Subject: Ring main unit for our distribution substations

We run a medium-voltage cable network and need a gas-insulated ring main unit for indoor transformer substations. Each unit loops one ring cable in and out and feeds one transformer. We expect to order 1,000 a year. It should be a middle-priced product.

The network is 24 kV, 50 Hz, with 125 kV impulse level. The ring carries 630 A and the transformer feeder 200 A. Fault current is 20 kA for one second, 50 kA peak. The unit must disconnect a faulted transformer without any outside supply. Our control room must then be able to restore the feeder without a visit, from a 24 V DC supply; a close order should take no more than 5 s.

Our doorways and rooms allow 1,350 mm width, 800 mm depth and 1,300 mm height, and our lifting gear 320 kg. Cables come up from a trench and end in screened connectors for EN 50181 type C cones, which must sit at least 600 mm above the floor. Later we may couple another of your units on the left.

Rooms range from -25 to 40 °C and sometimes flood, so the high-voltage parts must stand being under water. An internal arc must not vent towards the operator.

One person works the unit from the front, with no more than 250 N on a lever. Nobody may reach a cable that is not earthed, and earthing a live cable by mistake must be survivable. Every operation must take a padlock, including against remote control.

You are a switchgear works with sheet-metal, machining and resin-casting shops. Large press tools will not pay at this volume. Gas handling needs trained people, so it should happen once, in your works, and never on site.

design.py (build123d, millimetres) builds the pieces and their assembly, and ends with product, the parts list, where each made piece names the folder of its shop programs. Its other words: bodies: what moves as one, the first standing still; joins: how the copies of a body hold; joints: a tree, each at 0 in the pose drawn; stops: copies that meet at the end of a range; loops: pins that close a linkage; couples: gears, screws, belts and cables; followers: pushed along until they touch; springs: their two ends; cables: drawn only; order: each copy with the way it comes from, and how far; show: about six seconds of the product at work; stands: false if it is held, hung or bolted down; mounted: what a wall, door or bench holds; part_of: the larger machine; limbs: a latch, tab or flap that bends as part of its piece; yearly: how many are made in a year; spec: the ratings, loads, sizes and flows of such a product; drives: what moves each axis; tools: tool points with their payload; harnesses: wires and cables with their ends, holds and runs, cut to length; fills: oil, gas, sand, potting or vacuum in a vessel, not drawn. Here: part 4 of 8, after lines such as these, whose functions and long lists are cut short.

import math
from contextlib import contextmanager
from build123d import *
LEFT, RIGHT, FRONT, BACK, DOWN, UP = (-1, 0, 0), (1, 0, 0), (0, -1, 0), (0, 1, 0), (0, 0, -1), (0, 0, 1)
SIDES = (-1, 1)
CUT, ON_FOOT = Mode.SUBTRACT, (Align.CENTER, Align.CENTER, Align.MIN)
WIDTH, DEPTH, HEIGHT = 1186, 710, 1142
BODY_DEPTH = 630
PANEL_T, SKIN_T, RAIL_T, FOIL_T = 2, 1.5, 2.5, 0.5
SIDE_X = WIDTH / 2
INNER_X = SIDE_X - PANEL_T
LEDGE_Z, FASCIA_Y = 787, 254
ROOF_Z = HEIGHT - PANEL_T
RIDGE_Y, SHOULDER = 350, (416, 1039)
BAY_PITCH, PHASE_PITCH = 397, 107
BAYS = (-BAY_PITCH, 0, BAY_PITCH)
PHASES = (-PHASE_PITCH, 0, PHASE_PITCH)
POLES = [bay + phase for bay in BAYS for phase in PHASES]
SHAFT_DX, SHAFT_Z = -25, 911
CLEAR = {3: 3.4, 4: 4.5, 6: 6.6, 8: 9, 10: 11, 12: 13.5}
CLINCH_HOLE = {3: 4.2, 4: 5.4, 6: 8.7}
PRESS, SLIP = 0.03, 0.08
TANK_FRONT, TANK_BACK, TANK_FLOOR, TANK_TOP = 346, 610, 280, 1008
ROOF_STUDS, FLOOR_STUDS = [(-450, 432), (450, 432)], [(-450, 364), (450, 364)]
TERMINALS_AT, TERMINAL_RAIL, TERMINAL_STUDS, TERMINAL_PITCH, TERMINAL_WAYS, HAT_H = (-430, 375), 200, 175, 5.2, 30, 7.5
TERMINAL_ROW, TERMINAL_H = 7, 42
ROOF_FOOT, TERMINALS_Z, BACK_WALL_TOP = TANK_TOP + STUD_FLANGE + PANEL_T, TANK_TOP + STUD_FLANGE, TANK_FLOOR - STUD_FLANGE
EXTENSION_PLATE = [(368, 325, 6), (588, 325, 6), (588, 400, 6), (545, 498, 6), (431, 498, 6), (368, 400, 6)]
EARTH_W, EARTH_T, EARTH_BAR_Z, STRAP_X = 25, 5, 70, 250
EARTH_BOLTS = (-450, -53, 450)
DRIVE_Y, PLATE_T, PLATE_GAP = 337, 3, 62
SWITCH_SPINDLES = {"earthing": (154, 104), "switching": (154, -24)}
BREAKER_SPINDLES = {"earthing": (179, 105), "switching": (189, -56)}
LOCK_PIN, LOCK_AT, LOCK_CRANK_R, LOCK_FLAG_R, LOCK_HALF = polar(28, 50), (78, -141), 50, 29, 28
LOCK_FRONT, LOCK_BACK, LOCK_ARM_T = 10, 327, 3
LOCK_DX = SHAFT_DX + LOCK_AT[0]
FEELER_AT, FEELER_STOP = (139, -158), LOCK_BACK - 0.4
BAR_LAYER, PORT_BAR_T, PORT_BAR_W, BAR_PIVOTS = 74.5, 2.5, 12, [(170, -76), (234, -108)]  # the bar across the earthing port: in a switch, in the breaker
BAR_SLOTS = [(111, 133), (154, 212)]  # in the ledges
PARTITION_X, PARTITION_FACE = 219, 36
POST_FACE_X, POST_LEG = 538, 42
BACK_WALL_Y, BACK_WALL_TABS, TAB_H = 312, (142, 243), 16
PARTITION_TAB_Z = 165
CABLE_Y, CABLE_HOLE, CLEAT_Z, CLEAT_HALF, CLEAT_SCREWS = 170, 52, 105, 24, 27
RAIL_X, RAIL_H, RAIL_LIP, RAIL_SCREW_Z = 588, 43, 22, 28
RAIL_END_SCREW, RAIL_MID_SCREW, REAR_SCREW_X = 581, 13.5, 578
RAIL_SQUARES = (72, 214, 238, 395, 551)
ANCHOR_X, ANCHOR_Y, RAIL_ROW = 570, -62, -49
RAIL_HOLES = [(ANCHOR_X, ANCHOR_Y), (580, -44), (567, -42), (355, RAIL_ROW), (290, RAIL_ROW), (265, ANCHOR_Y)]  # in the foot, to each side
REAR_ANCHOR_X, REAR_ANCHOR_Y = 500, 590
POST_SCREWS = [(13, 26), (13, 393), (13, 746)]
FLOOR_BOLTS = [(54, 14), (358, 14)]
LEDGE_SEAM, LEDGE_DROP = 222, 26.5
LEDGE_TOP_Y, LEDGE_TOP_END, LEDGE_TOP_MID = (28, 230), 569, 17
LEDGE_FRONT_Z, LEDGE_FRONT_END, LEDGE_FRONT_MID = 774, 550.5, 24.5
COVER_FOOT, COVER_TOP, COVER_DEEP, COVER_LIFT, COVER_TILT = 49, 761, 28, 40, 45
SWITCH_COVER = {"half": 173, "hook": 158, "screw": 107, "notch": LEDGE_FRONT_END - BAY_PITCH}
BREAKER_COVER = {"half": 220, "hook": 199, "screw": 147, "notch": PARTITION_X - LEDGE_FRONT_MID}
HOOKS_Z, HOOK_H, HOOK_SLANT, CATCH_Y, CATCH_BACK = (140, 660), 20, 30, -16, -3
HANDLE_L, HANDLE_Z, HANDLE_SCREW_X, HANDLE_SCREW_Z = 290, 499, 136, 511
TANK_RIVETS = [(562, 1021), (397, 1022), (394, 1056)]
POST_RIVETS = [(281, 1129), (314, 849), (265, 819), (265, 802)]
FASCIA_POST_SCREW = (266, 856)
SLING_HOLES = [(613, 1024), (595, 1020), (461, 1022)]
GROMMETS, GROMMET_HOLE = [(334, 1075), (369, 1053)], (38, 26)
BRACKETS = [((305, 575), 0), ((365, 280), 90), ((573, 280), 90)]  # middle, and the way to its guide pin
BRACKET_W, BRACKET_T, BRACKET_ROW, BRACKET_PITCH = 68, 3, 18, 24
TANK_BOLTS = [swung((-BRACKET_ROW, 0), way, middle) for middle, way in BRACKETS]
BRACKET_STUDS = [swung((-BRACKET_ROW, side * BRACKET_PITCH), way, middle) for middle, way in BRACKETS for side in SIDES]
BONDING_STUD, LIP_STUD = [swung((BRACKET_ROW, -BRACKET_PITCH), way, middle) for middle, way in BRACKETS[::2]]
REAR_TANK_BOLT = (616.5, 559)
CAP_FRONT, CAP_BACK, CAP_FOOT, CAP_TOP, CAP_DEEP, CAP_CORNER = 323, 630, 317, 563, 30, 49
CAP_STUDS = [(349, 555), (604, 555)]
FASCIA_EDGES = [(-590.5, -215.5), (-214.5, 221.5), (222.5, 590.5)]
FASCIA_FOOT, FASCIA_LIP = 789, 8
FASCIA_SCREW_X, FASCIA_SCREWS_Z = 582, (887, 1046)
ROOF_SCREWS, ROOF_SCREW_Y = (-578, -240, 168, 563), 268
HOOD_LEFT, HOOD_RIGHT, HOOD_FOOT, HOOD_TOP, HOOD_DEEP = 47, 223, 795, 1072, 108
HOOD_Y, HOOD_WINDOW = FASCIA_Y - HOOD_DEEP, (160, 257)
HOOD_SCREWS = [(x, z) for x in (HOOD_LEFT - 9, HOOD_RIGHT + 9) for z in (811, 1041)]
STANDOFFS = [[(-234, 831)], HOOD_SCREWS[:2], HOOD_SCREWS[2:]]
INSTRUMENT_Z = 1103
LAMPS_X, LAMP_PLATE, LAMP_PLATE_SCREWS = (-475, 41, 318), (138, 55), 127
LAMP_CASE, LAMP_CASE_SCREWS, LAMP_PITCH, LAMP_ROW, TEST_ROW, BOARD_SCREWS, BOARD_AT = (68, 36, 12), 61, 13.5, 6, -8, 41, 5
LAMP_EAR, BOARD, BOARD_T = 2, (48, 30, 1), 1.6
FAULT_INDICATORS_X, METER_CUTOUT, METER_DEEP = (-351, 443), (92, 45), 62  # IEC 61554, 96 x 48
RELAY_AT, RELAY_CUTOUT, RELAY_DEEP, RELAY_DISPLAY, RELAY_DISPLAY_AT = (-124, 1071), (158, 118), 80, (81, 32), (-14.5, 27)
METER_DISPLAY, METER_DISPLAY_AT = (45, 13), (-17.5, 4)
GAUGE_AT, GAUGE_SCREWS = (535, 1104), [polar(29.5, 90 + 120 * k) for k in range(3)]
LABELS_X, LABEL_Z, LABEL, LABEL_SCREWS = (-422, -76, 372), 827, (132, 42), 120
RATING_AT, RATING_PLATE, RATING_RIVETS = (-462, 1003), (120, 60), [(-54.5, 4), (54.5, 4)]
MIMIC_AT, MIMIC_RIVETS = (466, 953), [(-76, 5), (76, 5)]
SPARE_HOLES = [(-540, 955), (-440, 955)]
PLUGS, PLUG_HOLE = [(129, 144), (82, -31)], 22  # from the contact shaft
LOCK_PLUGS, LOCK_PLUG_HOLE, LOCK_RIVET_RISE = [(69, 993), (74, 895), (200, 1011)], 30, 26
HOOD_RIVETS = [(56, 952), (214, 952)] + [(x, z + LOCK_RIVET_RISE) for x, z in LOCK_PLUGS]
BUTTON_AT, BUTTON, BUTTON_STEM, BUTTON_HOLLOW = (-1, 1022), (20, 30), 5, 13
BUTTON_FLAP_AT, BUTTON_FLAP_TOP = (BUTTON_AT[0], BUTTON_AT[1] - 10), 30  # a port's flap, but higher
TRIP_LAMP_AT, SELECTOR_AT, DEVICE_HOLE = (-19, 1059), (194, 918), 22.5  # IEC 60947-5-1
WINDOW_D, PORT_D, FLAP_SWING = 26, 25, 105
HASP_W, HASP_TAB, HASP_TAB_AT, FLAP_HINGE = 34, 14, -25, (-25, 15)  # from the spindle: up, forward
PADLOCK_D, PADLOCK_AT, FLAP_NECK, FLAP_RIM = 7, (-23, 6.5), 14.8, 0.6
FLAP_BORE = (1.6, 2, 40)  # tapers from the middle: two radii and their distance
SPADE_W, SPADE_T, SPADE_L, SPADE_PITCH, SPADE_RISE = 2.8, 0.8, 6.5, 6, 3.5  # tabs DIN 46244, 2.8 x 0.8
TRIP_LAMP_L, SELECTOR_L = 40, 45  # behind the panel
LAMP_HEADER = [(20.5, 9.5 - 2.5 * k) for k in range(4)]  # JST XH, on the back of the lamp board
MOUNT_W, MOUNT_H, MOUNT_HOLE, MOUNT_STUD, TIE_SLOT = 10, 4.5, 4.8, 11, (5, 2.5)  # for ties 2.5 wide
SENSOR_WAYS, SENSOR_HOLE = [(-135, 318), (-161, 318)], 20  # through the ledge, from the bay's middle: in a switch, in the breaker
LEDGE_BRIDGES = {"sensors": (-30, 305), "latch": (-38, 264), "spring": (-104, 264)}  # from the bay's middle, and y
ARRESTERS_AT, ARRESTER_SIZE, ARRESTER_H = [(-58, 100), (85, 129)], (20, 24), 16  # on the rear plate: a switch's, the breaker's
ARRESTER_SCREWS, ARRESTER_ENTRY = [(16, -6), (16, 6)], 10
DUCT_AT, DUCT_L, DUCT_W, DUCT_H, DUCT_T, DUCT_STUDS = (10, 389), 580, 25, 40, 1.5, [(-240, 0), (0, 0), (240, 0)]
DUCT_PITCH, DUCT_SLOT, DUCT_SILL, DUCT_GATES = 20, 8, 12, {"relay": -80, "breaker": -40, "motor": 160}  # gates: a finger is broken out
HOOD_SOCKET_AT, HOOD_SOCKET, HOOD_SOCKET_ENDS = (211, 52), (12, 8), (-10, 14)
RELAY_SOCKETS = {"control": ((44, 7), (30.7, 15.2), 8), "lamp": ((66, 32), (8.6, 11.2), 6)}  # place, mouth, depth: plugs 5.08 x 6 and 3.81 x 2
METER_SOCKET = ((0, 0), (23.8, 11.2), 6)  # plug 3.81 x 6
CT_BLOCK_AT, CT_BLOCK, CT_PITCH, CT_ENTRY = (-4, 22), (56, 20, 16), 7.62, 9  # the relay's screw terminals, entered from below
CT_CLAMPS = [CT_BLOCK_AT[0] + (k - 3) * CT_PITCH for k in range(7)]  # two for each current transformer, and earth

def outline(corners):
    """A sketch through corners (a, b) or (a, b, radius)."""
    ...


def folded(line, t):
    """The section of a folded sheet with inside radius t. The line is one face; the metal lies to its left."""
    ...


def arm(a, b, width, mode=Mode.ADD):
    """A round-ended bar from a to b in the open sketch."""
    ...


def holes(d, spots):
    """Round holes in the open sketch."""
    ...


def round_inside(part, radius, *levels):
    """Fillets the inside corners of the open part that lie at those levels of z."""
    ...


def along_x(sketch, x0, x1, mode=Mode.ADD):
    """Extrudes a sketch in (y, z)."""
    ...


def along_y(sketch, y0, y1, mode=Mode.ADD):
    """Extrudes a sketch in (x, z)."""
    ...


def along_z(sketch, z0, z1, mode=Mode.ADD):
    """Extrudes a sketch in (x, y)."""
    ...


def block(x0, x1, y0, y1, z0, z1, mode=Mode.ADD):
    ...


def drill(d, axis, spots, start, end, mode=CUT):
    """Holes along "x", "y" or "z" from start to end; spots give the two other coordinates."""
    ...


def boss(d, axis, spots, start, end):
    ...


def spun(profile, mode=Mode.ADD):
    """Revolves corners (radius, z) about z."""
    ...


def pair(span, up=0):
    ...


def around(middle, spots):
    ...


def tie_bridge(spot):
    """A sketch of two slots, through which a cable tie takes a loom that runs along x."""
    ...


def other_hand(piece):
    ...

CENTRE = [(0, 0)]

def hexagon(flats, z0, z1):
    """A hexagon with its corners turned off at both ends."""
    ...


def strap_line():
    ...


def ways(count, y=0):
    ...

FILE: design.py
# ================================================================ Frame and cable boxes
def side_panel(extended):
    """Drawn as the right-hand one; x = 0 is its outer face."""
    shelf = LEDGE_Z - PANEL_T
    bend = 2 * PANEL_T
    with BuildPart() as part:
        with BuildSketch(Plane.YZ):
            add(outline([(3, 0), (BODY_DEPTH - bend, 0), (BODY_DEPTH - bend, SHOULDER[1]), SHOULDER, (RIDGE_Y, ROOF_Z), (FASCIA_Y, ROOF_Z),
                         (FASCIA_Y, shelf - bend - 2), (FASCIA_Y - 3, shelf - bend - 2), (FASCIA_Y - 3, shelf - bend), (3, shelf - bend)]))
            holes(CLEAR[6], [*POST_SCREWS, FASCIA_POST_SCREW, REAR_TANK_BOLT])
            holes(CLEAR[8], FLOOR_BOLTS)
            holes(CLEAR[10], TANK_BOLTS)
            holes(6.2, TANK_RIVETS + POST_RIVETS)
            holes(10, SLING_HOLES)
            with Locations(*GROMMETS):
                SlotOverall(*GROMMET_HOLE, rotation=90, mode=CUT)
            with Locations(*[(BACK_WALL_Y + SKIN_T / 2, z) for z in BACK_WALL_TABS]):
                Rectangle(5, TAB_H + 0.4, mode=CUT)
            # Keyhole and hook slot for a wiring duct
            holes(9, [(293, 1080)])
            arm((293, 1080), (293, 1073), 5, CUT)
            add(outline([(284, 1097), (293, 1097), (293, 1104), (299, 1104), (299, 1099), (306, 1099), (306, 1109), (284, 1109)]), mode=CUT)
            if extended:
                add(offset(outline(EXTENSION_PLATE), 2, mode=Mode.PRIVATE), mode=CUT)
                holes(6, [*BRACKET_STUDS, BONDING_STUD, LIP_STUD, *CAP_STUDS])
        extrude(amount=-PANEL_T)
        along_z(folded([(0, BODY_DEPTH - 5), (0, BODY_DEPTH), (-25, BODY_DEPTH)], PANEL_T), 0, SHOULDER[1])
        along_y(folded([(0, shelf - 5), (0, shelf), (-36, shelf)], PANEL_T), 3, FASCIA_Y - 3)
        drill(CLINCH_HOLE[6], "z", [(LEDGE_TOP_END - SIDE_X, y) for y in LEDGE_TOP_Y], shelf - PANEL_T, shelf)
        drill(CLEAR[6], "y", [(REAR_SCREW_X - SIDE_X, RAIL_SCREW_Z)], BODY_DEPTH - PANEL_T, BODY_DEPTH)
    return part.part


def make_left_side_panel():
    return other_hand(side_panel(True))


def make_right_side_panel():
    return side_panel(False)


def hook_flank(z, y):
    """The underside of a hook slants, so that the cover's weight draws it tight."""
    return z - y / math.tan(math.radians(HOOK_SLANT))


def hook_slots(x, t):
    for z in HOOKS_Z:
        block(x - 1.3, x + 1.3, 0, t, hook_flank(z, t) - 0.1, z + HOOK_H + 2, CUT)


def make_right_corner_post():
    with BuildPart() as part:
        along_z(folded([(POST_FACE_X - INNER_X, 0), (0, 0), (0, POST_LEG)], PANEL_T), 0, LEDGE_Z - 2 * PANEL_T)
        block(-5, 0, 0, POST_LEG, LEDGE_Z - 3 * PANEL_T, LEDGE_Z, CUT)
        drill(CLINCH_HOLE[6], "x", POST_SCREWS, -PANEL_T, 0)
        drill(CLINCH_HOLE[6], "y", [(RAIL_END_SCREW - INNER_X, RAIL_SCREW_Z), (LEDGE_FRONT_END - INNER_X, LEDGE_FRONT_Z)], 0, PANEL_T)
        hook_slots(BAY_PITCH + SWITCH_COVER["hook"] - INNER_X, PANEL_T)
    return part.part


def make_left_corner_post():
    return other_hand(make_right_corner_post())


def make_right_fascia_post():
    """Angle inside the side panel that takes the fascia's screws"""
    face, foot, top = FASCIA_Y + SKIN_T, FASCIA_FOOT + 1, ROOF_Z - 3.5
    with BuildPart() as part:
        along_z(folded([(-20, face), (0, face), (0, 324)], PANEL_T), foot, top)
        along_x(outline([(310, 880, 4), (330, 860), (330, top + 1), (310, top + 1)]), -PANEL_T, 0, CUT)
        block(-20, -4.5, face, face + PANEL_T, 1070, top, CUT)
        drill(6.2, "x", POST_RIVETS, -PANEL_T, 0)
        drill(CLINCH_HOLE[6], "x", [FASCIA_POST_SCREW], -PANEL_T, 0)
        drill(CLINCH_HOLE[6], "y", [(FASCIA_SCREW_X - INNER_X, z) for z in FASCIA_SCREWS_Z], face, face + PANEL_T)
    return part.part


def make_left_fascia_post():
    return other_hand(make_right_fascia_post())


def make_partition():
    """Wall between two cable boxes; its flanges point right."""
    top, bend, wall = LEDGE_Z - PANEL_T, 2 * SKIN_T, BACK_WALL_Y
    with BuildPart() as part:
        with BuildSketch(Plane.YZ):
            add(outline([(bend, SKIN_T), (wall, SKIN_T), (wall, TANK_FLOOR + 1), (TANK_FRONT - 1, TANK_FLOOR + 1), (TANK_FRONT - 1, top - bend), (bend, top - bend)]))
            with Locations((wall, PARTITION_TAB_Z)):
                Rectangle(12, TAB_H)
            with Locations((wall, EARTH_BAR_Z)):
                Rectangle(2 * EARTH_T + 2, EARTH_W + 2, mode=CUT)
        extrude(amount=SKIN_T)
        along_z(folded([(0, 5), (0, 0), (PARTITION_FACE, 0)], SKIN_T), SKIN_T, top - bend)
        along_y(folded([(30, top), (0, top), (0, top - 5)], SKIN_T), 8, TANK_FRONT - 1)
        block(0, SKIN_T, 5, 8, top - bend - 2, top, CUT)
        drill(CLINCH_HOLE[6], "y", [(RAIL_MID_SCREW, RAIL_SCREW_Z), (LEDGE_FRONT_MID, LEDGE_FRONT_Z)], 0, SKIN_T)
        drill(CLINCH_HOLE[6], "z", [(LEDGE_TOP_MID, y) for y in LEDGE_TOP_Y], top - SKIN_T, top)
        hook_slots(PARTITION_X - BREAKER_COVER["hook"], SKIN_T)
    return part.part


def make_partition_frame():
    """Stands back to back with the wall, and gives the flanges that point left."""
    wall = other_hand(make_partition())
    with BuildPart() as part:
        add(wall)
        along_x(outline([(40, 0), (TANK_FRONT, 0), (TANK_FRONT, LEDGE_Z - 42), (40, LEDGE_Z - 42, 20)]), -SKIN_T, 0, CUT)
    return part.part


def by_partitions(offset):
    return [seam * PARTITION_X + side * offset for seam in SIDES for side in SIDES]


RAIL_SCREWS = [-RAIL_END_SCREW, *by_partitions(RAIL_MID_SCREW), RAIL_END_SCREW]
LEDGE_TOP_SCREWS = [-LEDGE_TOP_END, *by_partitions(LEDGE_TOP_MID), LEDGE_TOP_END]
LEDGE_FRONT_SCREWS = [-LEDGE_FRONT_END, *by_partitions(LEDGE_FRONT_MID), LEDGE_FRONT_END]


def make_front_rail():
    toe = BODY_DEPTH - DEPTH
    with BuildPart() as part:
        along_x(folded([(toe, 0), (0, 0), (0, RAIL_H), (-RAIL_LIP, RAIL_H)], RAIL_T), -RAIL_X, RAIL_X)
        for side in SIDES:
            for edge, z in ((toe, 0), (-RAIL_LIP, RAIL_H - RAIL_T)):
                along_z(outline([(side * RAIL_X, edge), (side * RAIL_X, edge + 10), (side * (RAIL_X - 10), edge)]), z, z + RAIL_T, CUT)
            drill(CLEAR[8], "z", [(side * x, y) for x, y in RAIL_HOLES], 0, RAIL_T)
            drill(12, "z", [(side * 568, -22)], 0, RAIL_T)
        drill(12, "z", [(0, RAIL_ROW)], 0, RAIL_T)
        with BuildSketch(Plane.XZ):
            with Locations(*[(side * x, 19) for side in SIDES for x in RAIL_SQUARES]):
                Rectangle(8.5, 8.5)
        extrude(amount=RAIL_T, mode=CUT)
        drill(CLEAR[6], "y", [(x, RAIL_SCREW_Z) for x in RAIL_SCREWS], -RAIL_T, 0)
    return part.part


def make_rear_rail():
    """y = 0 is its back"""
    with BuildPart() as part:
        along_x(folded([(-56, 0), (0, 0), (0, RAIL_H)], RAIL_T), -RAIL_X, RAIL_X)
        drill(CLINCH_HOLE[6], "y", pair(2 * REAR_SCREW_X, RAIL_SCREW_Z), -RAIL_T, 0)
        drill(CLEAR[8], "z", pair(2 * REAR_ANCHOR_X, REAR_ANCHOR_Y - BODY_DEPTH + PANEL_T), 0, RAIL_T)
    return part.part


def make_floor_pan():
    edge, back = INNER_X - 2 * SKIN_T, FLOOR_BOLTS[1][0] + 14
    with BuildPart() as part:
        along_y(folded([(-INNER_X, 28), (-INNER_X, 0), (INNER_X, 0), (INNER_X, 28)], SKIN_T), POST_LEG + 1, back)
        block(2 - edge, edge - 2, 3, back, 0, SKIN_T)
        drill(CABLE_HOLE, "z", [(x, CABLE_Y) for x in POLES], 0, SKIN_T)
        for bay in BAYS:  # slit, so that no steel closes round a single phase
            block(bay - PHASE_PITCH, bay + PHASE_PITCH, CABLE_Y - 1, CABLE_Y + 1, 0, SKIN_T, CUT)
        drill(CLEAR[8], "x", FLOOR_BOLTS, -INNER_X, INNER_X)
    return part.part


def make_back_wall():
    """Parts the cable boxes from the vent space under the tank; y = 0 is its front"""
    with BuildPart() as part:
        along_x(folded([(64, BACK_WALL_TOP), (0, BACK_WALL_TOP), (0, SKIN_T)], SKIN_T), -RAIL_X, RAIL_X)
        for side in SIDES:
            block(side * RAIL_X, side * (RAIL_X - 10), 38, 64, BACK_WALL_TOP - SKIN_T, TANK_FLOOR, CUT)
        for z in BACK_WALL_TABS:
            block(-SIDE_X, SIDE_X, 0, SKIN_T, z - TAB_H / 2, z + TAB_H / 2)
        for x, z in pair(2 * PARTITION_X, PARTITION_TAB_Z):
            block(x - SKIN_T - 0.2, x + SKIN_T + 0.2, 0, SKIN_T, z - TAB_H / 2 - 0.2, z + TAB_H / 2 + 0.2, CUT)
        drill(CLEAR[10], "y", [(x, EARTH_BAR_Z) for x in EARTH_BOLTS], 0, SKIN_T)
        (_, top), (_, foot) = strap_line()[-2:]  # the earth strap lies in this window, directly on the earth bar
        block(STRAP_X - EARTH_W / 2 - 0.5, STRAP_X + EARTH_W / 2 + 0.5, 0, SKIN_T, foot - 1, top - 2, CUT)
        drill(8, "z", around((0, -BACK_WALL_Y), FLOOR_STUDS), BACK_WALL_TOP - SKIN_T, TANK_FLOOR)
    return part.part


def make_cable_bracket():
    with BuildPart() as part:
        along_x(folded([(20, CLEAT_Z + 24), (0, CLEAT_Z + 24), (0, 0), (50, 0)], PANEL_T), -152, 152)
        for x in PHASES:  # an arch over each grommet
            along_y(outline([(x - 24, 0), (x + 24, 0), (x + 24, 16, 5), (x - 24, 16, 5)]), 0, 50, CUT)
        drill(CLINCH_HOLE[6], "y", [(x + side * CLEAT_SCREWS, CLEAT_Z) for x in PHASES for side in SIDES], 0, PANEL_T)
    return part.part


def make_cleat_half():
    with BuildPart() as part:
        along_y(outline([(-36, 0), (36, 0), (36, CLEAT_HALF, 3), (-36, CLEAT_HALF, 3)]), -16, 16)
        drill(36, "y", CENTRE, -16, 16)
        drill(CLEAR[6], "z", pair(2 * CLEAT_SCREWS), 0, CLEAT_HALF)
    return part.part


def make_cable_grommet():
    """Stepped cone, cut to the cable on site"""
    rim = CABLE_HOLE / 2
    with BuildPart() as part:
        spun([(rim - 3, 0), (rim + 0.2, 0), (rim + 0.2, SKIN_T), (rim + 5, SKIN_T), (rim + 5, 4), (rim - 2, 4), (12, 30), (0, 30), (0, 28), (10.5, 28)])
    return part.part


def make_side_grommet():
    long, wide = GROMMET_HOLE
    with BuildPart() as part:
        for start, high, extra in ((-PANEL_T - 1.5, 1.5, 2), (-PANEL_T, PANEL_T, 0), (0, 3, 7)):
            with BuildSketch(Plane.XY.offset(start)):
                SlotOverall(long + extra, wide + extra, rotation=90)
            extrude(amount=high)
        fillet(part.edges().group_by(Axis.Z)[-1], 2)
        with BuildSketch():
            SlotOverall(long - 4, wide - 4, rotation=90)
        extrude(amount=4, mode=CUT)
    return part.part


def make_ledge(k):
    """Top of one cable box; x = 0 is the bay's middle, z = 0 its top."""
    bay = BAYS[k]
    x0, x1 = [(-SIDE_X, -LEDGE_SEAM - 0.3), (0.3 - LEDGE_SEAM, LEDGE_SEAM - 0.3), (LEDGE_SEAM + 0.3, SIDE_X)][k]
    lip0, lip1 = [(-560, -231), (-209, 209), (231, 560)][k]
    with BuildPart() as part:
        block(x0 - bay, x1 - bay, 3, FASCIA_Y - 0.5, -PANEL_T, 0)
        block(max(x0, -RAIL_X) - bay, min(x1, RAIL_X) - bay, 3, TANK_FRONT - 1, -PANEL_T, 0)
        along_x(folded([(6, 0), (-PANEL_T, 0), (-PANEL_T, -LEDGE_DROP)], PANEL_T), lip0 - bay, lip1 - bay)
        drill(CLEAR[6], "z", [(x - bay, y) for x in LEDGE_TOP_SCREWS[2 * k:2 * k + 2] for y in LEDGE_TOP_Y], -PANEL_T, 0)
        drill(CLEAR[6], "y", [(x - bay, LEDGE_FRONT_Z - LEDGE_Z) for x in LEDGE_FRONT_SCREWS[2 * k:2 * k + 2]], -PANEL_T, 0)
        drill(SENSOR_HOLE, "z", [SENSOR_WAYS[k == 1]], -PANEL_T, 0)  # for the sensor loom
        for spot in LEDGE_BRIDGES.values():
            along_z(tie_bridge(spot), -PANEL_T, 0, CUT)
        block(LOCK_DX - LOCK_CRANK_R - 12, LOCK_DX + LOCK_CRANK_R + 12, LOCK_BACK - 2, LOCK_BACK + 12.5, -PANEL_T, 0, CUT)  # for the lock crank and its link
        block(*(SHAFT_DX + x for x in BAR_SLOTS[k == 1]), FASCIA_Y + (-2 if k == 1 else 0.5), DRIVE_Y - BAR_LAYER + 1.5, -PANEL_T, 0, CUT)  # for the port bar
    return part.part


def make_cable_cover(cover):
    # Bend reliefs in the corners
    half, face, t, bend = cover["half"], -COVER_DEEP, SKIN_T, 2 * SKIN_T + 0.5
    with BuildPart() as part:
        along_z(folded([(-half, -0.3), (-half, face), (half, face), (half, -0.3)], t), COVER_FOOT + bend, COVER_TOP - bend)
        along_x(folded([(-2.5, COVER_TOP), (face, COVER_TOP), (face, COVER_FOOT), (-2.5, COVER_FOOT)], t), bend - half, half - bend)
        for side in SIDES:
            block(side * half, side * (half - t), face + bend + 1, -0.3, COVER_FOOT, COVER_TOP)
            block(side * cover["notch"] - 8, side * cover["notch"] + 8, -9, 0, COVER_TOP - t, COVER_TOP, CUT)  # passes the ledge's screws
        drill(CLEAR[6], "z", pair(2 * cover["screw"], CATCH_Y), COVER_TOP - t, COVER_TOP)
        drill(CLEAR[6], "y", pair(2 * HANDLE_SCREW_X, HANDLE_SCREW_Z), face, face + t)
    return part.part


def make_hook_rail():
    """Spot-welded inside a cover"""
    inside = SKIN_T - COVER_DEEP
    with BuildPart() as part:
        along_z(folded([(-1, 0), (-1, inside), (11, inside)], PANEL_T), HOOKS_Z[0] - 30, HOOKS_Z[1] + 40)
        for z in HOOKS_Z:
            along_x(outline([(0, z), (12, hook_flank(z, 12), 1.5), (12, hook_flank(z, 12) + HOOK_H, 3), (0, z + HOOK_H)]), -1, 1)
    return part.part


def make_cover_catch(cover):
    """Its tongue lies under the lock's finger unless the cable is earthed, and its apron pushes the cover feeler"""
    top, tongue, half = COVER_TOP - SKIN_T, SHAFT_Z + LOCK_AT[1] - LOCK_FLAG_R - 8, cover["screw"] + 12
    with BuildPart() as part:
        along_x(folded([(CATCH_BACK, top - 14), (CATCH_BACK, top), (-24, top)], PANEL_T), -half, half)
        along_x(folded([(LOCK_FRONT + 3, tongue), (CATCH_BACK, tongue), (CATCH_BACK, top - 10)], PANEL_T), LOCK_DX - 7, LOCK_DX + 33)
        block(SHAFT_DX + FEELER_AT[0] - 10, SHAFT_DX + FEELER_AT[0] + 5, CATCH_BACK - PANEL_T, CATCH_BACK, tongue - 8, top - 10)
        drill(CLINCH_HOLE[6], "z", pair(2 * cover["screw"], CATCH_Y), top - PANEL_T, top)
    return part.part


def make_cover_handle():
    """y = 0 is the cover's face."""
    with BuildPart() as part:
        along_x(folded([(0, 0), (0, 42), (-38, 5)], PANEL_T), -HANDLE_L / 2, HANDLE_L / 2)
        drill(CLEAR[6], "y", pair(2 * HANDLE_SCREW_X, HANDLE_SCREW_Z - HANDLE_Z), -PANEL_T, 0)
    return part.part


# ================================================================ Extension cover
CAP_HALF, CAP_HIGH = (CAP_BACK - CAP_FRONT) / 2, CAP_TOP - CAP_FOOT
CAP_MIDDLE = CAP_FRONT + CAP_HALF
CAP_SLANT = CAP_CORNER * math.sqrt(2)
CAP_SLOPE = Plane((0, -CAP_HALF, CAP_HIGH - CAP_CORNER), x_dir=RIGHT, z_dir=(0, 1, 1))
CAP_RIVET, LUG_FOOT = (-22, 30), 15  # the rivet: out from the panel, up the slant


def make_extension_cover():
    """x = 0 is the side panel, y = 0 the middle, z = 0 its foot. Its slanted flanges lie one thickness down, under the lugs."""
    t, face, bend = SKIN_T, -CAP_DEEP, 2 * SKIN_T + 0.5
    inset = (t + bend) * math.sqrt(2) - bend
    eaves, ridge, start = CAP_HIGH - CAP_CORNER - inset, CAP_CORNER - CAP_HALF + inset, (bend - inset) / math.sqrt(2)
    with BuildPart() as part:
        along_x(outline([(bend - CAP_HALF, bend), (0, bend), (0, CAP_HIGH - bend), (ridge, CAP_HIGH - bend), (bend - CAP_HALF, eaves)]), face, face + t)
        along_z(folded([(face, bend - CAP_HALF), (face, -CAP_HALF), (0, -CAP_HALF)], t), bend, eaves)
        block(face + bend + 1, 0, -CAP_HALF, t - CAP_HALF, 0, bend)
        along_y(folded([(face, bend), (face, 0), (-BRACKET_T - 2 * t - 1, 0)], t), bend - CAP_HALF, 0)
        along_y(folded([(0, CAP_HIGH), (face, CAP_HIGH), (face, CAP_HIGH - bend)], t), ridge, 0)
        extrude(CAP_SLOPE.offset(start) * folded([(face, t + bend), (face, t), (0, t)], t), CAP_SLANT - 2 * start, dir=CAP_SLOPE.z_dir)
        with Locations(CAP_SLOPE * Pos(CAP_RIVET[0], 0, CAP_RIVET[1]) * Rot(90, 0, 0)):
            Cylinder(1.6, 8, mode=CUT)
        mirror(about=Plane.XZ)
        # Lip that lies on the rear pin bracket
        pin_y, pin_z = BRACKETS[2][0][0] - CAP_MIDDLE, BRACKETS[2][0][1] + BRACKET_ROW - CAP_FOOT
        along_y(folded([(-10, 0), (-BRACKET_T - t, 0), (-BRACKET_T - t, pin_z - 16)], t), pin_y - 33, pin_y + 36)
        drill(21, "x", [(pin_y, pin_z)], -6, 0)
        drill(7, "x", [(LIP_STUD[0] - CAP_MIDDLE, LIP_STUD[1] - CAP_FOOT)], -6, 0)
    return part.part


def make_front_cover_lug():
    """Riveted on a slant of the extension cover; its foot takes a stud of the side panel. z runs up the slant."""
    t, edge, low = SKIN_T, 2 * SKIN_T - CAP_DEEP, CAP_RIVET[1] - 9
    stud = CAP_SLOPE.to_local_coords(Vector(0, CAP_STUDS[0][0] - CAP_MIDDLE, CAP_STUDS[0][1] - CAP_FOOT))
    with BuildPart() as part:
        along_y(outline([(edge, low, 1), (-12, low), (-4, low + 12), (-4, CAP_SLANT), (edge, CAP_SLANT)]), 0, t)
        along_z(folded([(-5, 0), (-t, 0), (-t, stud.Y)], t), stud.Z - LUG_FOOT / 2, stud.Z + LUG_FOOT / 2)
        boss(LUG_FOOT, "x", [(stud.Y, stud.Z)], -t, 0)
        drill(7, "x", [(stud.Y, stud.Z)], -t, 0)
        drill(3.2, "y", [CAP_RIVET], 0, t)
    return part.part


def make_rear_cover_lug():
    return other_hand(make_front_cover_lug())


def make_pin_bracket():
    with BuildPart() as part:
        with BuildSketch():
            RectangleRounded(BRACKET_W, BRACKET_W, 5)
            holes(12, [(BRACKET_ROW, 0)])
            holes(CLEAR[10], [(-BRACKET_ROW, 0)])
            with GridLocations(2 * BRACKET_ROW, 2 * BRACKET_PITCH, 2, 2):
                Circle(3.5, mode=CUT)
        extrude(amount=BRACKET_T)
    return part.part


def make_guide_pin():
    with BuildPart() as part:
        spun([(0, -BRACKET_T + 0.5), (5.95, -BRACKET_T + 0.5), (5.95, 0), (10, 0), (10, 25), (7.5, 28), (0, 28)])
    return part.part


# ================================================================ Fascias, hood and roof
def make_roof():
    with BuildPart() as part:
        along_x(folded([(ROOF_STUDS[0][1] + 11, ROOF_FOOT), (SHOULDER[0], ROOF_FOOT), SHOULDER, (RIDGE_Y - 1, HEIGHT), (FASCIA_Y, HEIGHT)], PANEL_T), -RAIL_X, RAIL_X)
        block(-SIDE_X, SIDE_X, FASCIA_Y, RIDGE_Y - 5, ROOF_Z, HEIGHT)
        drill(CLEAR[6], "z", [(x, ROOF_SCREW_Y) for x in ROOF_SCREWS], ROOF_Z, HEIGHT)
        drill(8, "z", ROOF_STUDS, TANK_TOP, ROOF_FOOT)
    return part.part


def ports(bay):
    """Where the lever enters, as (x, z)."""
    return around((bay + SHAFT_DX, SHAFT_Z), (SWITCH_SPINDLES if bay else BREAKER_SPINDLES).values())

def hasp_slots(flap_spots):
    with Locations(*[slot for spot in flap_spots for slot in around(spot, pair(HASP_W - PANEL_T, HASP_TAB_AT))]):
        Rectangle(PANEL_T + 0.2, HASP_TAB + 0.2, mode=CUT)


def port_cutouts(bay):
    holes(PORT_D, ports(bay))
    hasp_slots(ports(bay))


def plate_screws(k):
    return around((LAMPS_X[k], INSTRUMENT_Z), pair(LAMP_PLATE_SCREWS)) + around((LABELS_X[k], LABEL_Z), pair(LABEL_SCREWS))


def roof_screws(k):
    return [x for x in ROOF_SCREWS if FASCIA_EDGES[k][0] < x < FASCIA_EDGES[k][1]]


def make_fascia(k):
    """y = 0 is its face."""
    (x0, x1), bay, t = FASCIA_EDGES[k], BAYS[k], SKIN_T
    bend, shaft = 2 * t + 0.5, (BAYS[k] + SHAFT_DX, SHAFT_Z)
    left, right = x0 + bend * (k > 0), x1 - bend * (k < 2)
    with BuildPart() as part:
        with BuildSketch(Plane.XZ):
            add(outline([(left, FASCIA_FOOT), (right, FASCIA_FOOT), (right, ROOF_Z - bend), (left, ROOF_Z - bend)]))
            holes(WINDOW_D, [shaft])
            holes(CLEAR[6], STANDOFFS[k])
            holes(CLINCH_HOLE[4], plate_screws(k))
            with Locations((LAMPS_X[k], INSTRUMENT_Z)):
                RectangleRounded(100, 40, 2, mode=CUT)
            if bay:
                port_cutouts(bay)
                holes(PLUG_HOLE, around(shaft, PLUGS))
                holes(CLEAR[6], [(math.copysign(FASCIA_SCREW_X, bay), z) for z in FASCIA_SCREWS_Z])
                with Locations((FAULT_INDICATORS_X[k // 2], INSTRUMENT_Z)):
                    Rectangle(*METER_CUTOUT, mode=CUT)
            if k == 0:
                holes(2.6, around(RATING_AT, RATING_RIVETS))
                holes(3.5, SPARE_HOLES)
            if k == 1:
                with Locations(RELAY_AT):
                    Rectangle(*RELAY_CUTOUT, mode=CUT)
                with Locations(BUTTON_AT):
                    RectangleRounded(BUTTON[0] + 0.8, BUTTON[1] + 0.8, 1.5, mode=CUT)
                holes(DEVICE_HOLE, [TRIP_LAMP_AT])
                hasp_slots([BUTTON_FLAP_AT])
                with Locations((HOOD_LEFT + 2, HOOD_FOOT + 9)):
                    RectangleRounded(*HOOD_WINDOW, 4, align=Align.MIN, mode=CUT)
            if k == 2:
                holes(49, [GAUGE_AT])
                holes(3, around(GAUGE_AT, GAUGE_SCREWS))
                holes(2.6, around(MIMIC_AT, MIMIC_RIVETS))
        extrude(amount=-t)
        along_x(folded([(26, ROOF_Z), (0, ROOF_Z), (0, ROOF_Z - bend)], t), max(left, 5 - INNER_X), min(right, INNER_X - 5))
        if k > 0:
            along_z(folded([(x0, FASCIA_LIP), (x0, 0), (left, 0)], t), FASCIA_FOOT, ROOF_Z - bend - 0.5)
        if k < 2:
            along_z(folded([(right, 0), (x1, 0), (x1, FASCIA_LIP)], t), FASCIA_FOOT, ROOF_Z - bend - 0.5)
        drill(CLINCH_HOLE[6], "z", [(x, ROOF_SCREW_Y - FASCIA_Y) for x in roof_screws(k)], ROOF_Z - t, ROOF_Z)
    return part.part


def make_hood():
    """Over the breaker's spindles; y = 0 is its face."""
    # Bend reliefs in the corners
    t, bend, foot = SKIN_T, 2 * SKIN_T + 0.5, HOOD_DEEP - SKIN_T
    with BuildPart() as part:
        with BuildSketch(Plane.XZ):
            add(outline([(HOOD_LEFT + bend, HOOD_FOOT + bend), (HOOD_RIGHT - bend, HOOD_FOOT + bend), (HOOD_RIGHT - bend, HOOD_TOP - bend), (HOOD_LEFT + bend, HOOD_TOP - bend)]))
            port_cutouts(0)
            holes(LOCK_PLUG_HOLE, LOCK_PLUGS)
            holes(DEVICE_HOLE, [SELECTOR_AT])
            holes(2.6, HOOD_RIVETS)
        extrude(amount=-t)
        for line in ([(HOOD_LEFT - 16, foot), (HOOD_LEFT, foot), (HOOD_LEFT, 0), (HOOD_LEFT + bend, 0)], [(HOOD_RIGHT - bend, 0), (HOOD_RIGHT, 0), (HOOD_RIGHT, foot), (HOOD_RIGHT + 16, foot)]):
            along_z(folded(line, t), HOOD_FOOT, HOOD_TOP)
        for z, way in ((HOOD_FOOT, 1), (HOOD_TOP, -1)):
            for x, inward in ((HOOD_LEFT, 1), (HOOD_RIGHT, -1)):
                block(x, x + inward * bend, 0, bend + 1, z, z + way * (bend + 0.5), CUT)
            block(HOOD_LEFT + t + 0.5, HOOD_RIGHT - t - 0.5, bend + 1, HOOD_DEEP, z, z + way * t)
        for line in ([(10, HOOD_TOP), (0, HOOD_TOP), (0, HOOD_TOP - bend)], [(0, HOOD_FOOT + bend), (0, HOOD_FOOT), (10, HOOD_FOOT)]):
            along_x(folded(line, t), HOOD_LEFT + bend, HOOD_RIGHT - bend)
        drill(CLEAR[6], "y", HOOD_SCREWS, foot, HOOD_DEEP)
    return part.part


# ================================================================ On the fascias: z points at the operator
def drafted_along_x(corners, half, mode=Mode.ADD):
    """Extrudes corners (y, z) both ways, with a degree of draft on the two ends. A hollow gets round corners."""
    with BuildPart(mode=Mode.PRIVATE) as body:
        with BuildSketch():
            Rectangle(2 * half, 100)
        extrude(amount=30, taper=1)
        along_x(outline(corners), -half, half, Mode.INTERSECT)
        if mode == CUT:
            fillet([edge for edge in body.edges() if abs(edge.center().X) > 1 and edge.center().Z > FLAP_RIM + 1], 0.8)
    add(body.part, mode=mode)


def make_socket_flap(top=18):
    """Folds forward and down; a padlock through hasp and flap keeps it shut."""
    (hinge_y, hinge_z), rim = FLAP_HINGE, FLAP_RIM
    with BuildPart() as part:
        drafted_along_x([(-10, rim), (top, rim), (top - 1.5, 18, 0.8), (-7, 18, 0.8), (-9.7, 14)], 21.5)
        drafted_along_x([(hinge_y - 4, rim), (-8, rim), (-8, 15), (-19, 18, 1), (-19.2, 20), (hinge_y - 3.7, 20, 0.8)], FLAP_NECK)
        fillet([edge for edge in part.edges() if abs(edge.center().X) < FLAP_NECK + 0.1 and -10 < edge.center().Y < -8 and edge.center().Z > rim + 1], 0.8)
        # Cored from behind, up to the knuckle round the pin
        drafted_along_x([(-7.5, rim), (top - 2.5, rim), (top - 3.8, 15.5, 1), (-5.8, 15.5, 1), (-7.2, 13.2, 1)], 19, CUT)
        drafted_along_x([(hinge_y - 2.2, rim), (0, rim), (0, 12, 1), (-8.5, 12, 2), (-20.9, 15.8, 1), (-21.1, hinge_z - 3.6, 1), (hinge_y - 2, hinge_z - 3.6, 1)], FLAP_NECK - 2.5, CUT)
        with Locations(*[Plane((0, *FLAP_HINGE), z_dir=way) for way in (LEFT, RIGHT)]):
            Cone(*FLAP_BORE, align=ON_FOOT, mode=CUT)
        drill(PADLOCK_D, "x", [PADLOCK_AT], -20, 20)
    return part.part


def make_hasp():
    """Its tabs pass through the fascia and are pinned behind it."""
    half, hinge_y = HASP_W / 2, FLAP_HINGE[0]
    tab0, tab1 = HASP_TAB_AT - HASP_TAB / 2, HASP_TAB_AT + HASP_TAB / 2
    with BuildPart() as part:
        along_y(folded([(half, -7), (half, 24), (-half, 24), (-half, -7)], PANEL_T), -40, -10)
        along_x(outline([(-39, 24), (-39, 0), (tab0, 0), (tab0, -6.5, 1), (tab1, -6.5, 1), (tab1, 0), (-11, 0), (-11, 13, 2), (hinge_y + 2, 19.5), (hinge_y - 5, 19.5), (hinge_y - 5, 24)]), -half, half, Mode.INTERSECT)
        drill(3, "x", [FLAP_HINGE, (HASP_TAB_AT, -SKIN_T - 1.5)], -half, half)
        drill(PADLOCK_D, "x", [PADLOCK_AT], -half, half)
    return part.part


def make_plate(size, t, d, spots):
    with BuildPart() as part:
        with BuildSketch():
            RectangleRounded(*size, 1)
            holes(d, spots)
        extrude(amount=t)
    return part.part


def make_label_plate():
    return make_plate(LABEL, SKIN_T, CLEAR[4], pair(LABEL_SCREWS))


def make_rating_plate():
    return make_plate(RATING_PLATE, FOIL_T, 2.6, RATING_RIVETS)


def make_diagram_strip():
    return make_plate((210, 24), FOIL_T, 2.6, MIMIC_RIVETS)


def make_lamp_plate():
    with BuildPart() as part:
        with BuildSketch():
            RectangleRounded(*LAMP_PLATE, 1.5)
            RectangleRounded(50, 28, 2, mode=CUT)
            holes(CLEAR[4], pair(LAMP_PLATE_SCREWS))
            holes(3, pair(LAMP_CASE_SCREWS))
        extrude(amount=SKIN_T)
    return part.part


def lamp_row(y):
    return [(k * LAMP_PITCH, y) for k in (-1, 0, 1)]


def make_lamp_case():
    """Voltage indicator: three lamps over three test sockets."""
    wide, high, deep = LAMP_CASE
    with BuildPart() as part:
        with BuildSketch():
            RectangleRounded(wide, high, 2.5)
        extrude(amount=deep, taper=1)
        fillet(part.edges().group_by(Axis.Z)[-1], 1.2)
        with BuildSketch() as hollow:
            Rectangle(wide - 4, high - 4)
            for x, _ in pair(LAMP_CASE_SCREWS):
                arm((x, 0), (x * 1.5, 0), 10.6, CUT)
            fillet([corner for corner in hollow.vertices() if abs(corner.X) > wide / 2 - 3], 0.8)
        extrude(amount=deep - 2, taper=1, mode=CUT)
        round_inside(part, 0.6, deep - 2)
        with BuildSketch(Plane.XY.offset(deep)):
            for x, _ in pair(LAMP_CASE_SCREWS):
                arm((x, 0), (x * 1.5, 0), 7)
        extrude(amount=LAMP_EAR - deep, taper=1, mode=CUT)
        with Locations(*[(x, y, deep) for x, y in lamp_row(LAMP_ROW)]):
            Cone(5, 3.6, 1, align=ON_FOOT)
        with Locations(*[(x, y, BOARD_AT + BOARD_T) for x, y in pair(BOARD_SCREWS, TEST_ROW)]):
            Cone(2.2, 2.3, deep - 2 - BOARD_AT - BOARD_T, align=ON_FOOT)
        round_inside(part, 0.5, deep - 2, LAMP_EAR)
        drill(5.2, "z", lamp_row(LAMP_ROW), 0, deep + 1)
        drill(4, "z", lamp_row(TEST_ROW), 0, deep)
        drill(1.7, "z", pair(BOARD_SCREWS, TEST_ROW), 0, deep)
        drill(CLEAR[3], "z", pair(LAMP_CASE_SCREWS), 0, deep)
    return part.part


def make_lamp_board():
    with BuildPart() as part:
        with BuildSketch():
            RectangleRounded(*BOARD)
            holes(2.5, pair(BOARD_SCREWS, TEST_ROW))
            holes(0.9, [leg for lamp in lamp_row(LAMP_ROW) for leg in around(lamp, pair(2.54))])
            holes(0.95, LAMP_HEADER)
            holes(3, lamp_row(TEST_ROW))
        extrude(amount=BOARD_T)
    return part.part


def make_led():
    with BuildPart() as part:
        spun([(0, 0), (2.9, 0), (2.9, 1), (2.5, 1), (2.5, 8.6, 2.4), (0, 8.6)])
        for x, _ in pair(2.5):
            block(x - 0.25, x + 0.25, -0.25, 0.25, -4, 0)
    return part.part


def make_socket_seal():
    """Rubber strip that plugs the three test sockets."""
    with BuildPart() as part:
        with BuildSketch():
            SlotOverall(56, 5)
            with Locations(*lamp_row(0)):
                Circle(4.5)
        extrude(amount=2)
        boss(4.7, "z", lamp_row(0), -3, 0)
        chamfer(part.edges().group_by(Axis.Z)[0], 0.7)
        with Locations(*[(x, y, -3) for x, y in lamp_row(0)]):  # hollow plugs
            Cone(1.1, 1, 3, align=ON_FOOT, mode=CUT)
    return part.part


def panel_body(cutout, deep):
    """An instrument's case behind the fascia, with a spring barb on each side."""
    half, high = cutout[0] / 2 - 0.2, cutout[1] / 2 - 0.2
    block(-half, half, -high, high, -deep, 0)
    for side in SIDES:
        along_y(outline([(side * half, -SKIN_T), (side * (half + 0.8), -SKIN_T), (side * half, -10)]), -8, 8)


def rear_socket(back, spot, mouth, deep):
    """The header of a pluggable terminal block, let into an instrument's back"""
    with Locations((*spot, -back)):
        Box(*mouth, deep, align=ON_FOOT, mode=CUT)


def rear_tabs(back):
    """The two tabs behind a round panel device"""
    for x, _ in pair(SPADE_PITCH):
        block(x - SPADE_T / 2, x + SPADE_T / 2, -SPADE_W / 2, SPADE_W / 2, -back - SPADE_L, -back)


def make_fault_indicator():
    with BuildPart() as part:
        with BuildSketch():
            RectangleRounded(96, 48, 1.5)
        extrude(amount=16)
        chamfer(part.edges().group_by(Axis.Z)[-1], 0.8)
        with BuildSketch():
            RectangleRounded(100, 53, 1.5)
        extrude(amount=3)
        panel_body(METER_CUTOUT, METER_DEEP)
        rear_socket(METER_DEEP, *METER_SOCKET)
        with BuildSketch(Plane.XY.offset(16)):
            with Locations(METER_DISPLAY_AT):
                Rectangle(METER_DISPLAY[0] + 4.2, METER_DISPLAY[1] + 4.2)
        extrude(amount=-2, taper=45, mode=CUT)
        boss(4.5, "z", [(35, 12), (35, -4)], 16, 17)
        drill(2.5, "z", [(x, -14) for x in (-22, -10, 2)], 15.5, 16)
    return part.part


def make_display(size):
    with BuildPart() as part:
        block(-size[0] / 2, size[0] / 2, -size[1] / 2, size[1] / 2, 0, 1)
    return part.part


def make_relay():
    with BuildPart() as part:
        with BuildSketch():
            RectangleRounded(178, 138, 3)
        extrude(amount=6)
        chamfer(part.edges().group_by(Axis.Z)[-1], 1)
        with BuildSketch(Plane.XY.offset(6)):
            with Locations((0, -5)):
                RectangleRounded(162, 114, 3)
        extrude(amount=2)
        panel_body(RELAY_CUTOUT, RELAY_DEEP)
        for socket in RELAY_SOCKETS.values():
            rear_socket(RELAY_DEEP, *socket)
        # Fixed screw terminals for earth and the current transformers, whose circuits no plug may open
        foot = CT_BLOCK_AT[1] - CT_BLOCK[1] / 2
        with Locations((*CT_BLOCK_AT, -RELAY_DEEP - CT_BLOCK[2])):
            Box(*CT_BLOCK, align=ON_FOOT)
        drill(4.5, "y", [(x, -RELAY_DEEP - CT_ENTRY) for x in CT_CLAMPS], foot, foot + 1)
        drill(5, "z", [(x, CT_BLOCK_AT[1]) for x in CT_CLAMPS], -RELAY_DEEP - CT_BLOCK[2], 2 - RELAY_DEEP - CT_BLOCK[2])
        keys = [(-57, -6), (44, -5)]
        # Seams of the settings flap and the battery door, and the grooves of the lower edge
        with BuildSketch(Plane.XY.offset(8)):
            with Locations((0, -4.5)):
                Rectangle(162, 1.2)
            with Locations(*keys):
                Circle(8.5)
            add(outline([(54, 5), (81, 5), (81, 5.6), (54.6, 5.6), (54.6, 42.4), (81, 42.4), (81, 43), (54, 43)]))
            arm((-61, 38), (-61, 6), 10)
            with Locations(*[(44, 16 + 7.7 * k) for k in range(4)]):
                Circle(1.5)
        extrude(amount=-1, mode=CUT)
        with BuildSketch(Plane.XY.offset(6)):
            with Locations(*[(x, -66) for x in (-54, -18, 18, 54)]):
                Rectangle(0.8, 7)
        extrude(amount=-0.8, mode=CUT)
        with BuildSketch(Plane.XY.offset(8)):
            with Locations(RELAY_DISPLAY_AT):
                Rectangle(RELAY_DISPLAY[0] + 0.2, RELAY_DISPLAY[1] + 0.2)
        extrude(amount=-4, mode=CUT)
        with BuildSketch(Plane.XY.offset(7)):
            with Locations(*keys):
                Circle(5.5)
            with Locations((-32, -28), (2, -28)):
                Ellipse(9, 5.5)
            arm((27, -10), (27, -16), 4)
        extrude(amount=2.5)
    return part.part


GAUGE_DISPLAY, GAUGE_DISPLAY_AT = (29, 14), (0, 4)


def make_gauge():
    with BuildPart() as part:
        spun([(0, -48), (4, -48), (4, -36), (24, -36), (24, 0), (35, 0), (35, 2, 1), (25.5, 2), (25, 10, 2), (22, 10), (22, 8), (0, 8)])
        drill(CLEAR[3], "z", GAUGE_SCREWS, 0, 2)
    return part.part


def make_gauge_dial():
    with BuildPart() as part:
        with BuildSketch():
            Circle(21.9)
            with Locations(GAUGE_DISPLAY_AT):
                Rectangle(GAUGE_DISPLAY[0] + 0.2, GAUGE_DISPLAY[1] + 0.2, mode=CUT)
        extrude(amount=1.5)
        boss(5, "z", pair(18, -13), 1.5, 2.3)
    return part.part


def plug_stem(hole):
    r = hole / 2 - 0.05
    return [(0, 0), (r - 1.2, 0), (r - 1.2, -5), (r - 0.3, -5), (r + 0.5, -SKIN_T), (r, -SKIN_T), (r, 0)]


def make_blanking_plug():
    with BuildPart() as part:
        spun([*plug_stem(PLUG_HOLE), (13, 0), (12.7, 1), (6, 2, 20), (0, 2)])
    return part.part


def make_lock_plug():
    """Closes the hole for a key lock."""
    with BuildPart() as part:
        spun([*plug_stem(LOCK_PLUG_HOLE), (19.5, 0), (19, 4, 2), (14.5, 4, 1), (13.5, 1.5), (12, 1.5), (11.5, 3, 1), (0, 3)])
    return part.part


def make_trip_lamp():
    with BuildPart() as part:
        spun([(0, -TRIP_LAMP_L), (11, -TRIP_LAMP_L), (11, 0), (13.5, 0), (13, 3, 1), (9, 3), (8, 6, 2.5), (0, 6)])
        rear_tabs(TRIP_LAMP_L)
    return part.part


def make_device_nut():
    with BuildPart() as part:
        hexagon(26, 0, 4)
        drill(22, "z", CENTRE, 0, 4)
    return part.part


def make_selector_body():
    with BuildPart() as part:
        spun([(0, -SELECTOR_L), (11, -SELECTOR_L), (11, 0), (13.5, 0), (13, 5, 1), (4.05, 5), (4.05, -6), (6.1, -6), (6.1, -8.2), (0, -8.2)])
        rear_tabs(SELECTOR_L)
    return part.part


def make_selector_knob():
    with BuildPart() as part:
        spun([(0, -8.1), (6, -8.1), (6, -6.1), (4, -6.1), (4, 5.1), (12, 5.1), (12, 17, 2), (0, 17)])
        along_z(outline([(-4, 11.5, 2), (-4, -9), (0, -16, 1), (4, -9), (4, 11.5, 2)]), 8, 26)
    return part.part


def make_terminal_rail():
    """Hat rail 35 x 7.5, IEC 60715"""
    with BuildPart() as part:
        along_x(folded([(-17.5, 6.5), (-13.5, 6.5), (-13.5, 0), (13.5, 0), (13.5, 6.5), (17.5, 6.5)], 1), -TERMINAL_RAIL / 2, TERMINAL_RAIL / 2)
        drill(6.3, "z", pair(TERMINAL_STUDS), 0, 1)
    return part.part


def terminal_way(k):
    return (k - (TERMINAL_WAYS - 1) / 2) * TERMINAL_PITCH


def make_terminal_strip():
    """Wired from the top: the unit's wires in the front row, the station's in the rear. Foot for the hat rail 35, IEC 60715: a fixed hook and a sprung catch"""
    blocks = [terminal_way(k) for k in range(TERMINAL_WAYS)]
    half = [(17.65, HAT_H), (17.65, 6.3), (16.2, 6.3), (16.2, 5.5), (18, 2.5), (21, 2.5), (21, 30), (12, TERMINAL_H)]
    with BuildPart() as part:
        along_x(outline(half + [(-y, z) for y, z in half[::-1]]), blocks[0] - 2.6, blocks[-1] + 2.6)
        block(blocks[0] - 3, blocks[-1] + 3, -19.4, -17.65, HAT_H, 24, CUT)
        drill(3.6, "z", [(x, side * TERMINAL_ROW) for x in blocks for side in SIDES], TERMINAL_H - 8, TERMINAL_H)
    return part.part


# ================================================================ What holds and takes the wiring
def tie_saddle():
    """The loom lies on it along x; its tie passes through the tunnel."""
    half, tunnel = MOUNT_W / 2, TIE_SLOT[0] / 2
    block(-half, half, -half, half, 0, MOUNT_H)
    block(-tunnel, tunnel, -half, half, 1.2, MOUNT_H - 1.3, CUT)


def make_tie_mount():
    """Its split barb snaps into a plate."""
    stem = MOUNT_HOLE / 2 - 0.05
    with BuildPart() as part:
        tie_saddle()
        spun([(0, 0), (0, -PLATE_T - 2), (stem - 0.5, -PLATE_T - 2), (stem + 0.45, -PLATE_T - 0.2), (stem, -PLATE_T - 0.2), (stem, 0)])
        block(-0.9, 0.9, -MOUNT_HOLE, MOUNT_HOLE, -PLATE_T - 2, 0, CUT)
    return part.part


def make_stud_mount():
    """For walls that may have no hole: it is pushed onto a weld pin, into which its steel clip bites."""
    with BuildPart() as part:
        tie_saddle()
        block(-4, 4, 0, MOUNT_STUD, 0, 1.2)
        boss(8, "z", [(0, MOUNT_STUD)], 0, 10)
        drill(3 - 2 * PRESS, "z", [(0, MOUNT_STUD)], 0, 10)
    return part.part


def make_wiring_duct():
    """Slotted trunking; a finger is broken out where a loom leaves it to the front."""
    half, inside, slots = DUCT_W / 2, DUCT_W / 2 - DUCT_T, DUCT_L // DUCT_PITCH - 1
    wall = [(half, 0), (half, DUCT_H - 2), (half + 0.5, DUCT_H - 2), (half, DUCT_H), (inside, DUCT_H), (inside, DUCT_T)]
    with BuildPart() as part:
        along_x(outline(wall + [(-y, z) for y, z in wall[::-1]]), -DUCT_L / 2, DUCT_L / 2)
        with Locations((0, 0, DUCT_SILL)):
            with GridLocations(DUCT_PITCH, 0, slots, 1):
                Box(DUCT_SLOT, 2 * DUCT_W, DUCT_H, align=ON_FOOT, mode=CUT)
        with Locations(*[(x, -half, DUCT_SILL) for x in DUCT_GATES.values()]):
            Box(DUCT_PITCH, DUCT_W, DUCT_H, align=ON_FOOT, mode=CUT)
        drill(CLEAR[6], "z", DUCT_STUDS, 0, DUCT_T)
    return part.part


def make_duct_lid():
    """z = 0 is the duct's top."""
    half = DUCT_W / 2
    rim = [(half + 0.6, 0), (half + 0.6, -2.2), (half + 0.1, -2.2), (half + 0.6, -4), (half + 1.6, -4), (half + 1.6, 1.2)]
    with BuildPart() as part:
        along_x(outline(rim + [(-y, z) for y, z in rim[::-1]]), -DUCT_L / 2, DUCT_L / 2)
    return part.part


def make_screen_arrester():
    """Earthed through its foot, it keeps the bushings' screens under 90 V while the lamp board is unplugged. Its terminals: L1, L2, L3, earth."""
    (long, wide), lug = ARRESTER_SIZE, ARRESTER_SCREWS[0][0] + 6
    with BuildPart() as part:
        with BuildSketch():
            RectangleRounded(long, wide, 2)
        extrude(amount=ARRESTER_H)
        along_z(outline([(0, -wide / 2), (lug, -wide / 2, 3), (lug, wide / 2, 3), (0, wide / 2)]), 0, 3)
        drill(CLEAR[4], "z", ARRESTER_SCREWS, 0, 3)
        drill(3, "x", ways(4, ARRESTER_ENTRY), -long / 2, 1 - long / 2)
        drill(3.5, "z", [(4 - long / 2, y) for y, _ in ways(4)], ARRESTER_H - 2, ARRESTER_H)
    return part.part


def make_hood_socket():
    """Takes a two-way Mini-Fit plug. z = 0 is the back of the motor plate, into which it snaps."""
    (wide, high), (tail, mouth) = HOOD_SOCKET, HOOD_SOCKET_ENDS
    with BuildPart() as part:
        block(-wide / 2, wide / 2, -high / 2, high / 2, tail, mouth)
        block(-wide / 2 - 2, wide / 2 + 2, -high / 2, high / 2, 0, 1.5)
        for side in SIDES:
            along_y(outline([(side * wide / 2, -PLATE_T - 0.2), (side * (wide / 2 + 0.7), -PLATE_T - 0.2), (side * wide / 2, tail + 1)]), -2, 2)
        block(-4.9, 4.9, -2.8, 2.8, mouth - 9, mouth, CUT)
    return part.part


# ================================================================ Where each copy goes, in the order of assembly
places, bodies, order, saddles = {}, {"frame": []}, [], {}
joins, joints, loops, stops, followers, limbs, springs = [], [], [], [], [], [], []
benches = [order]
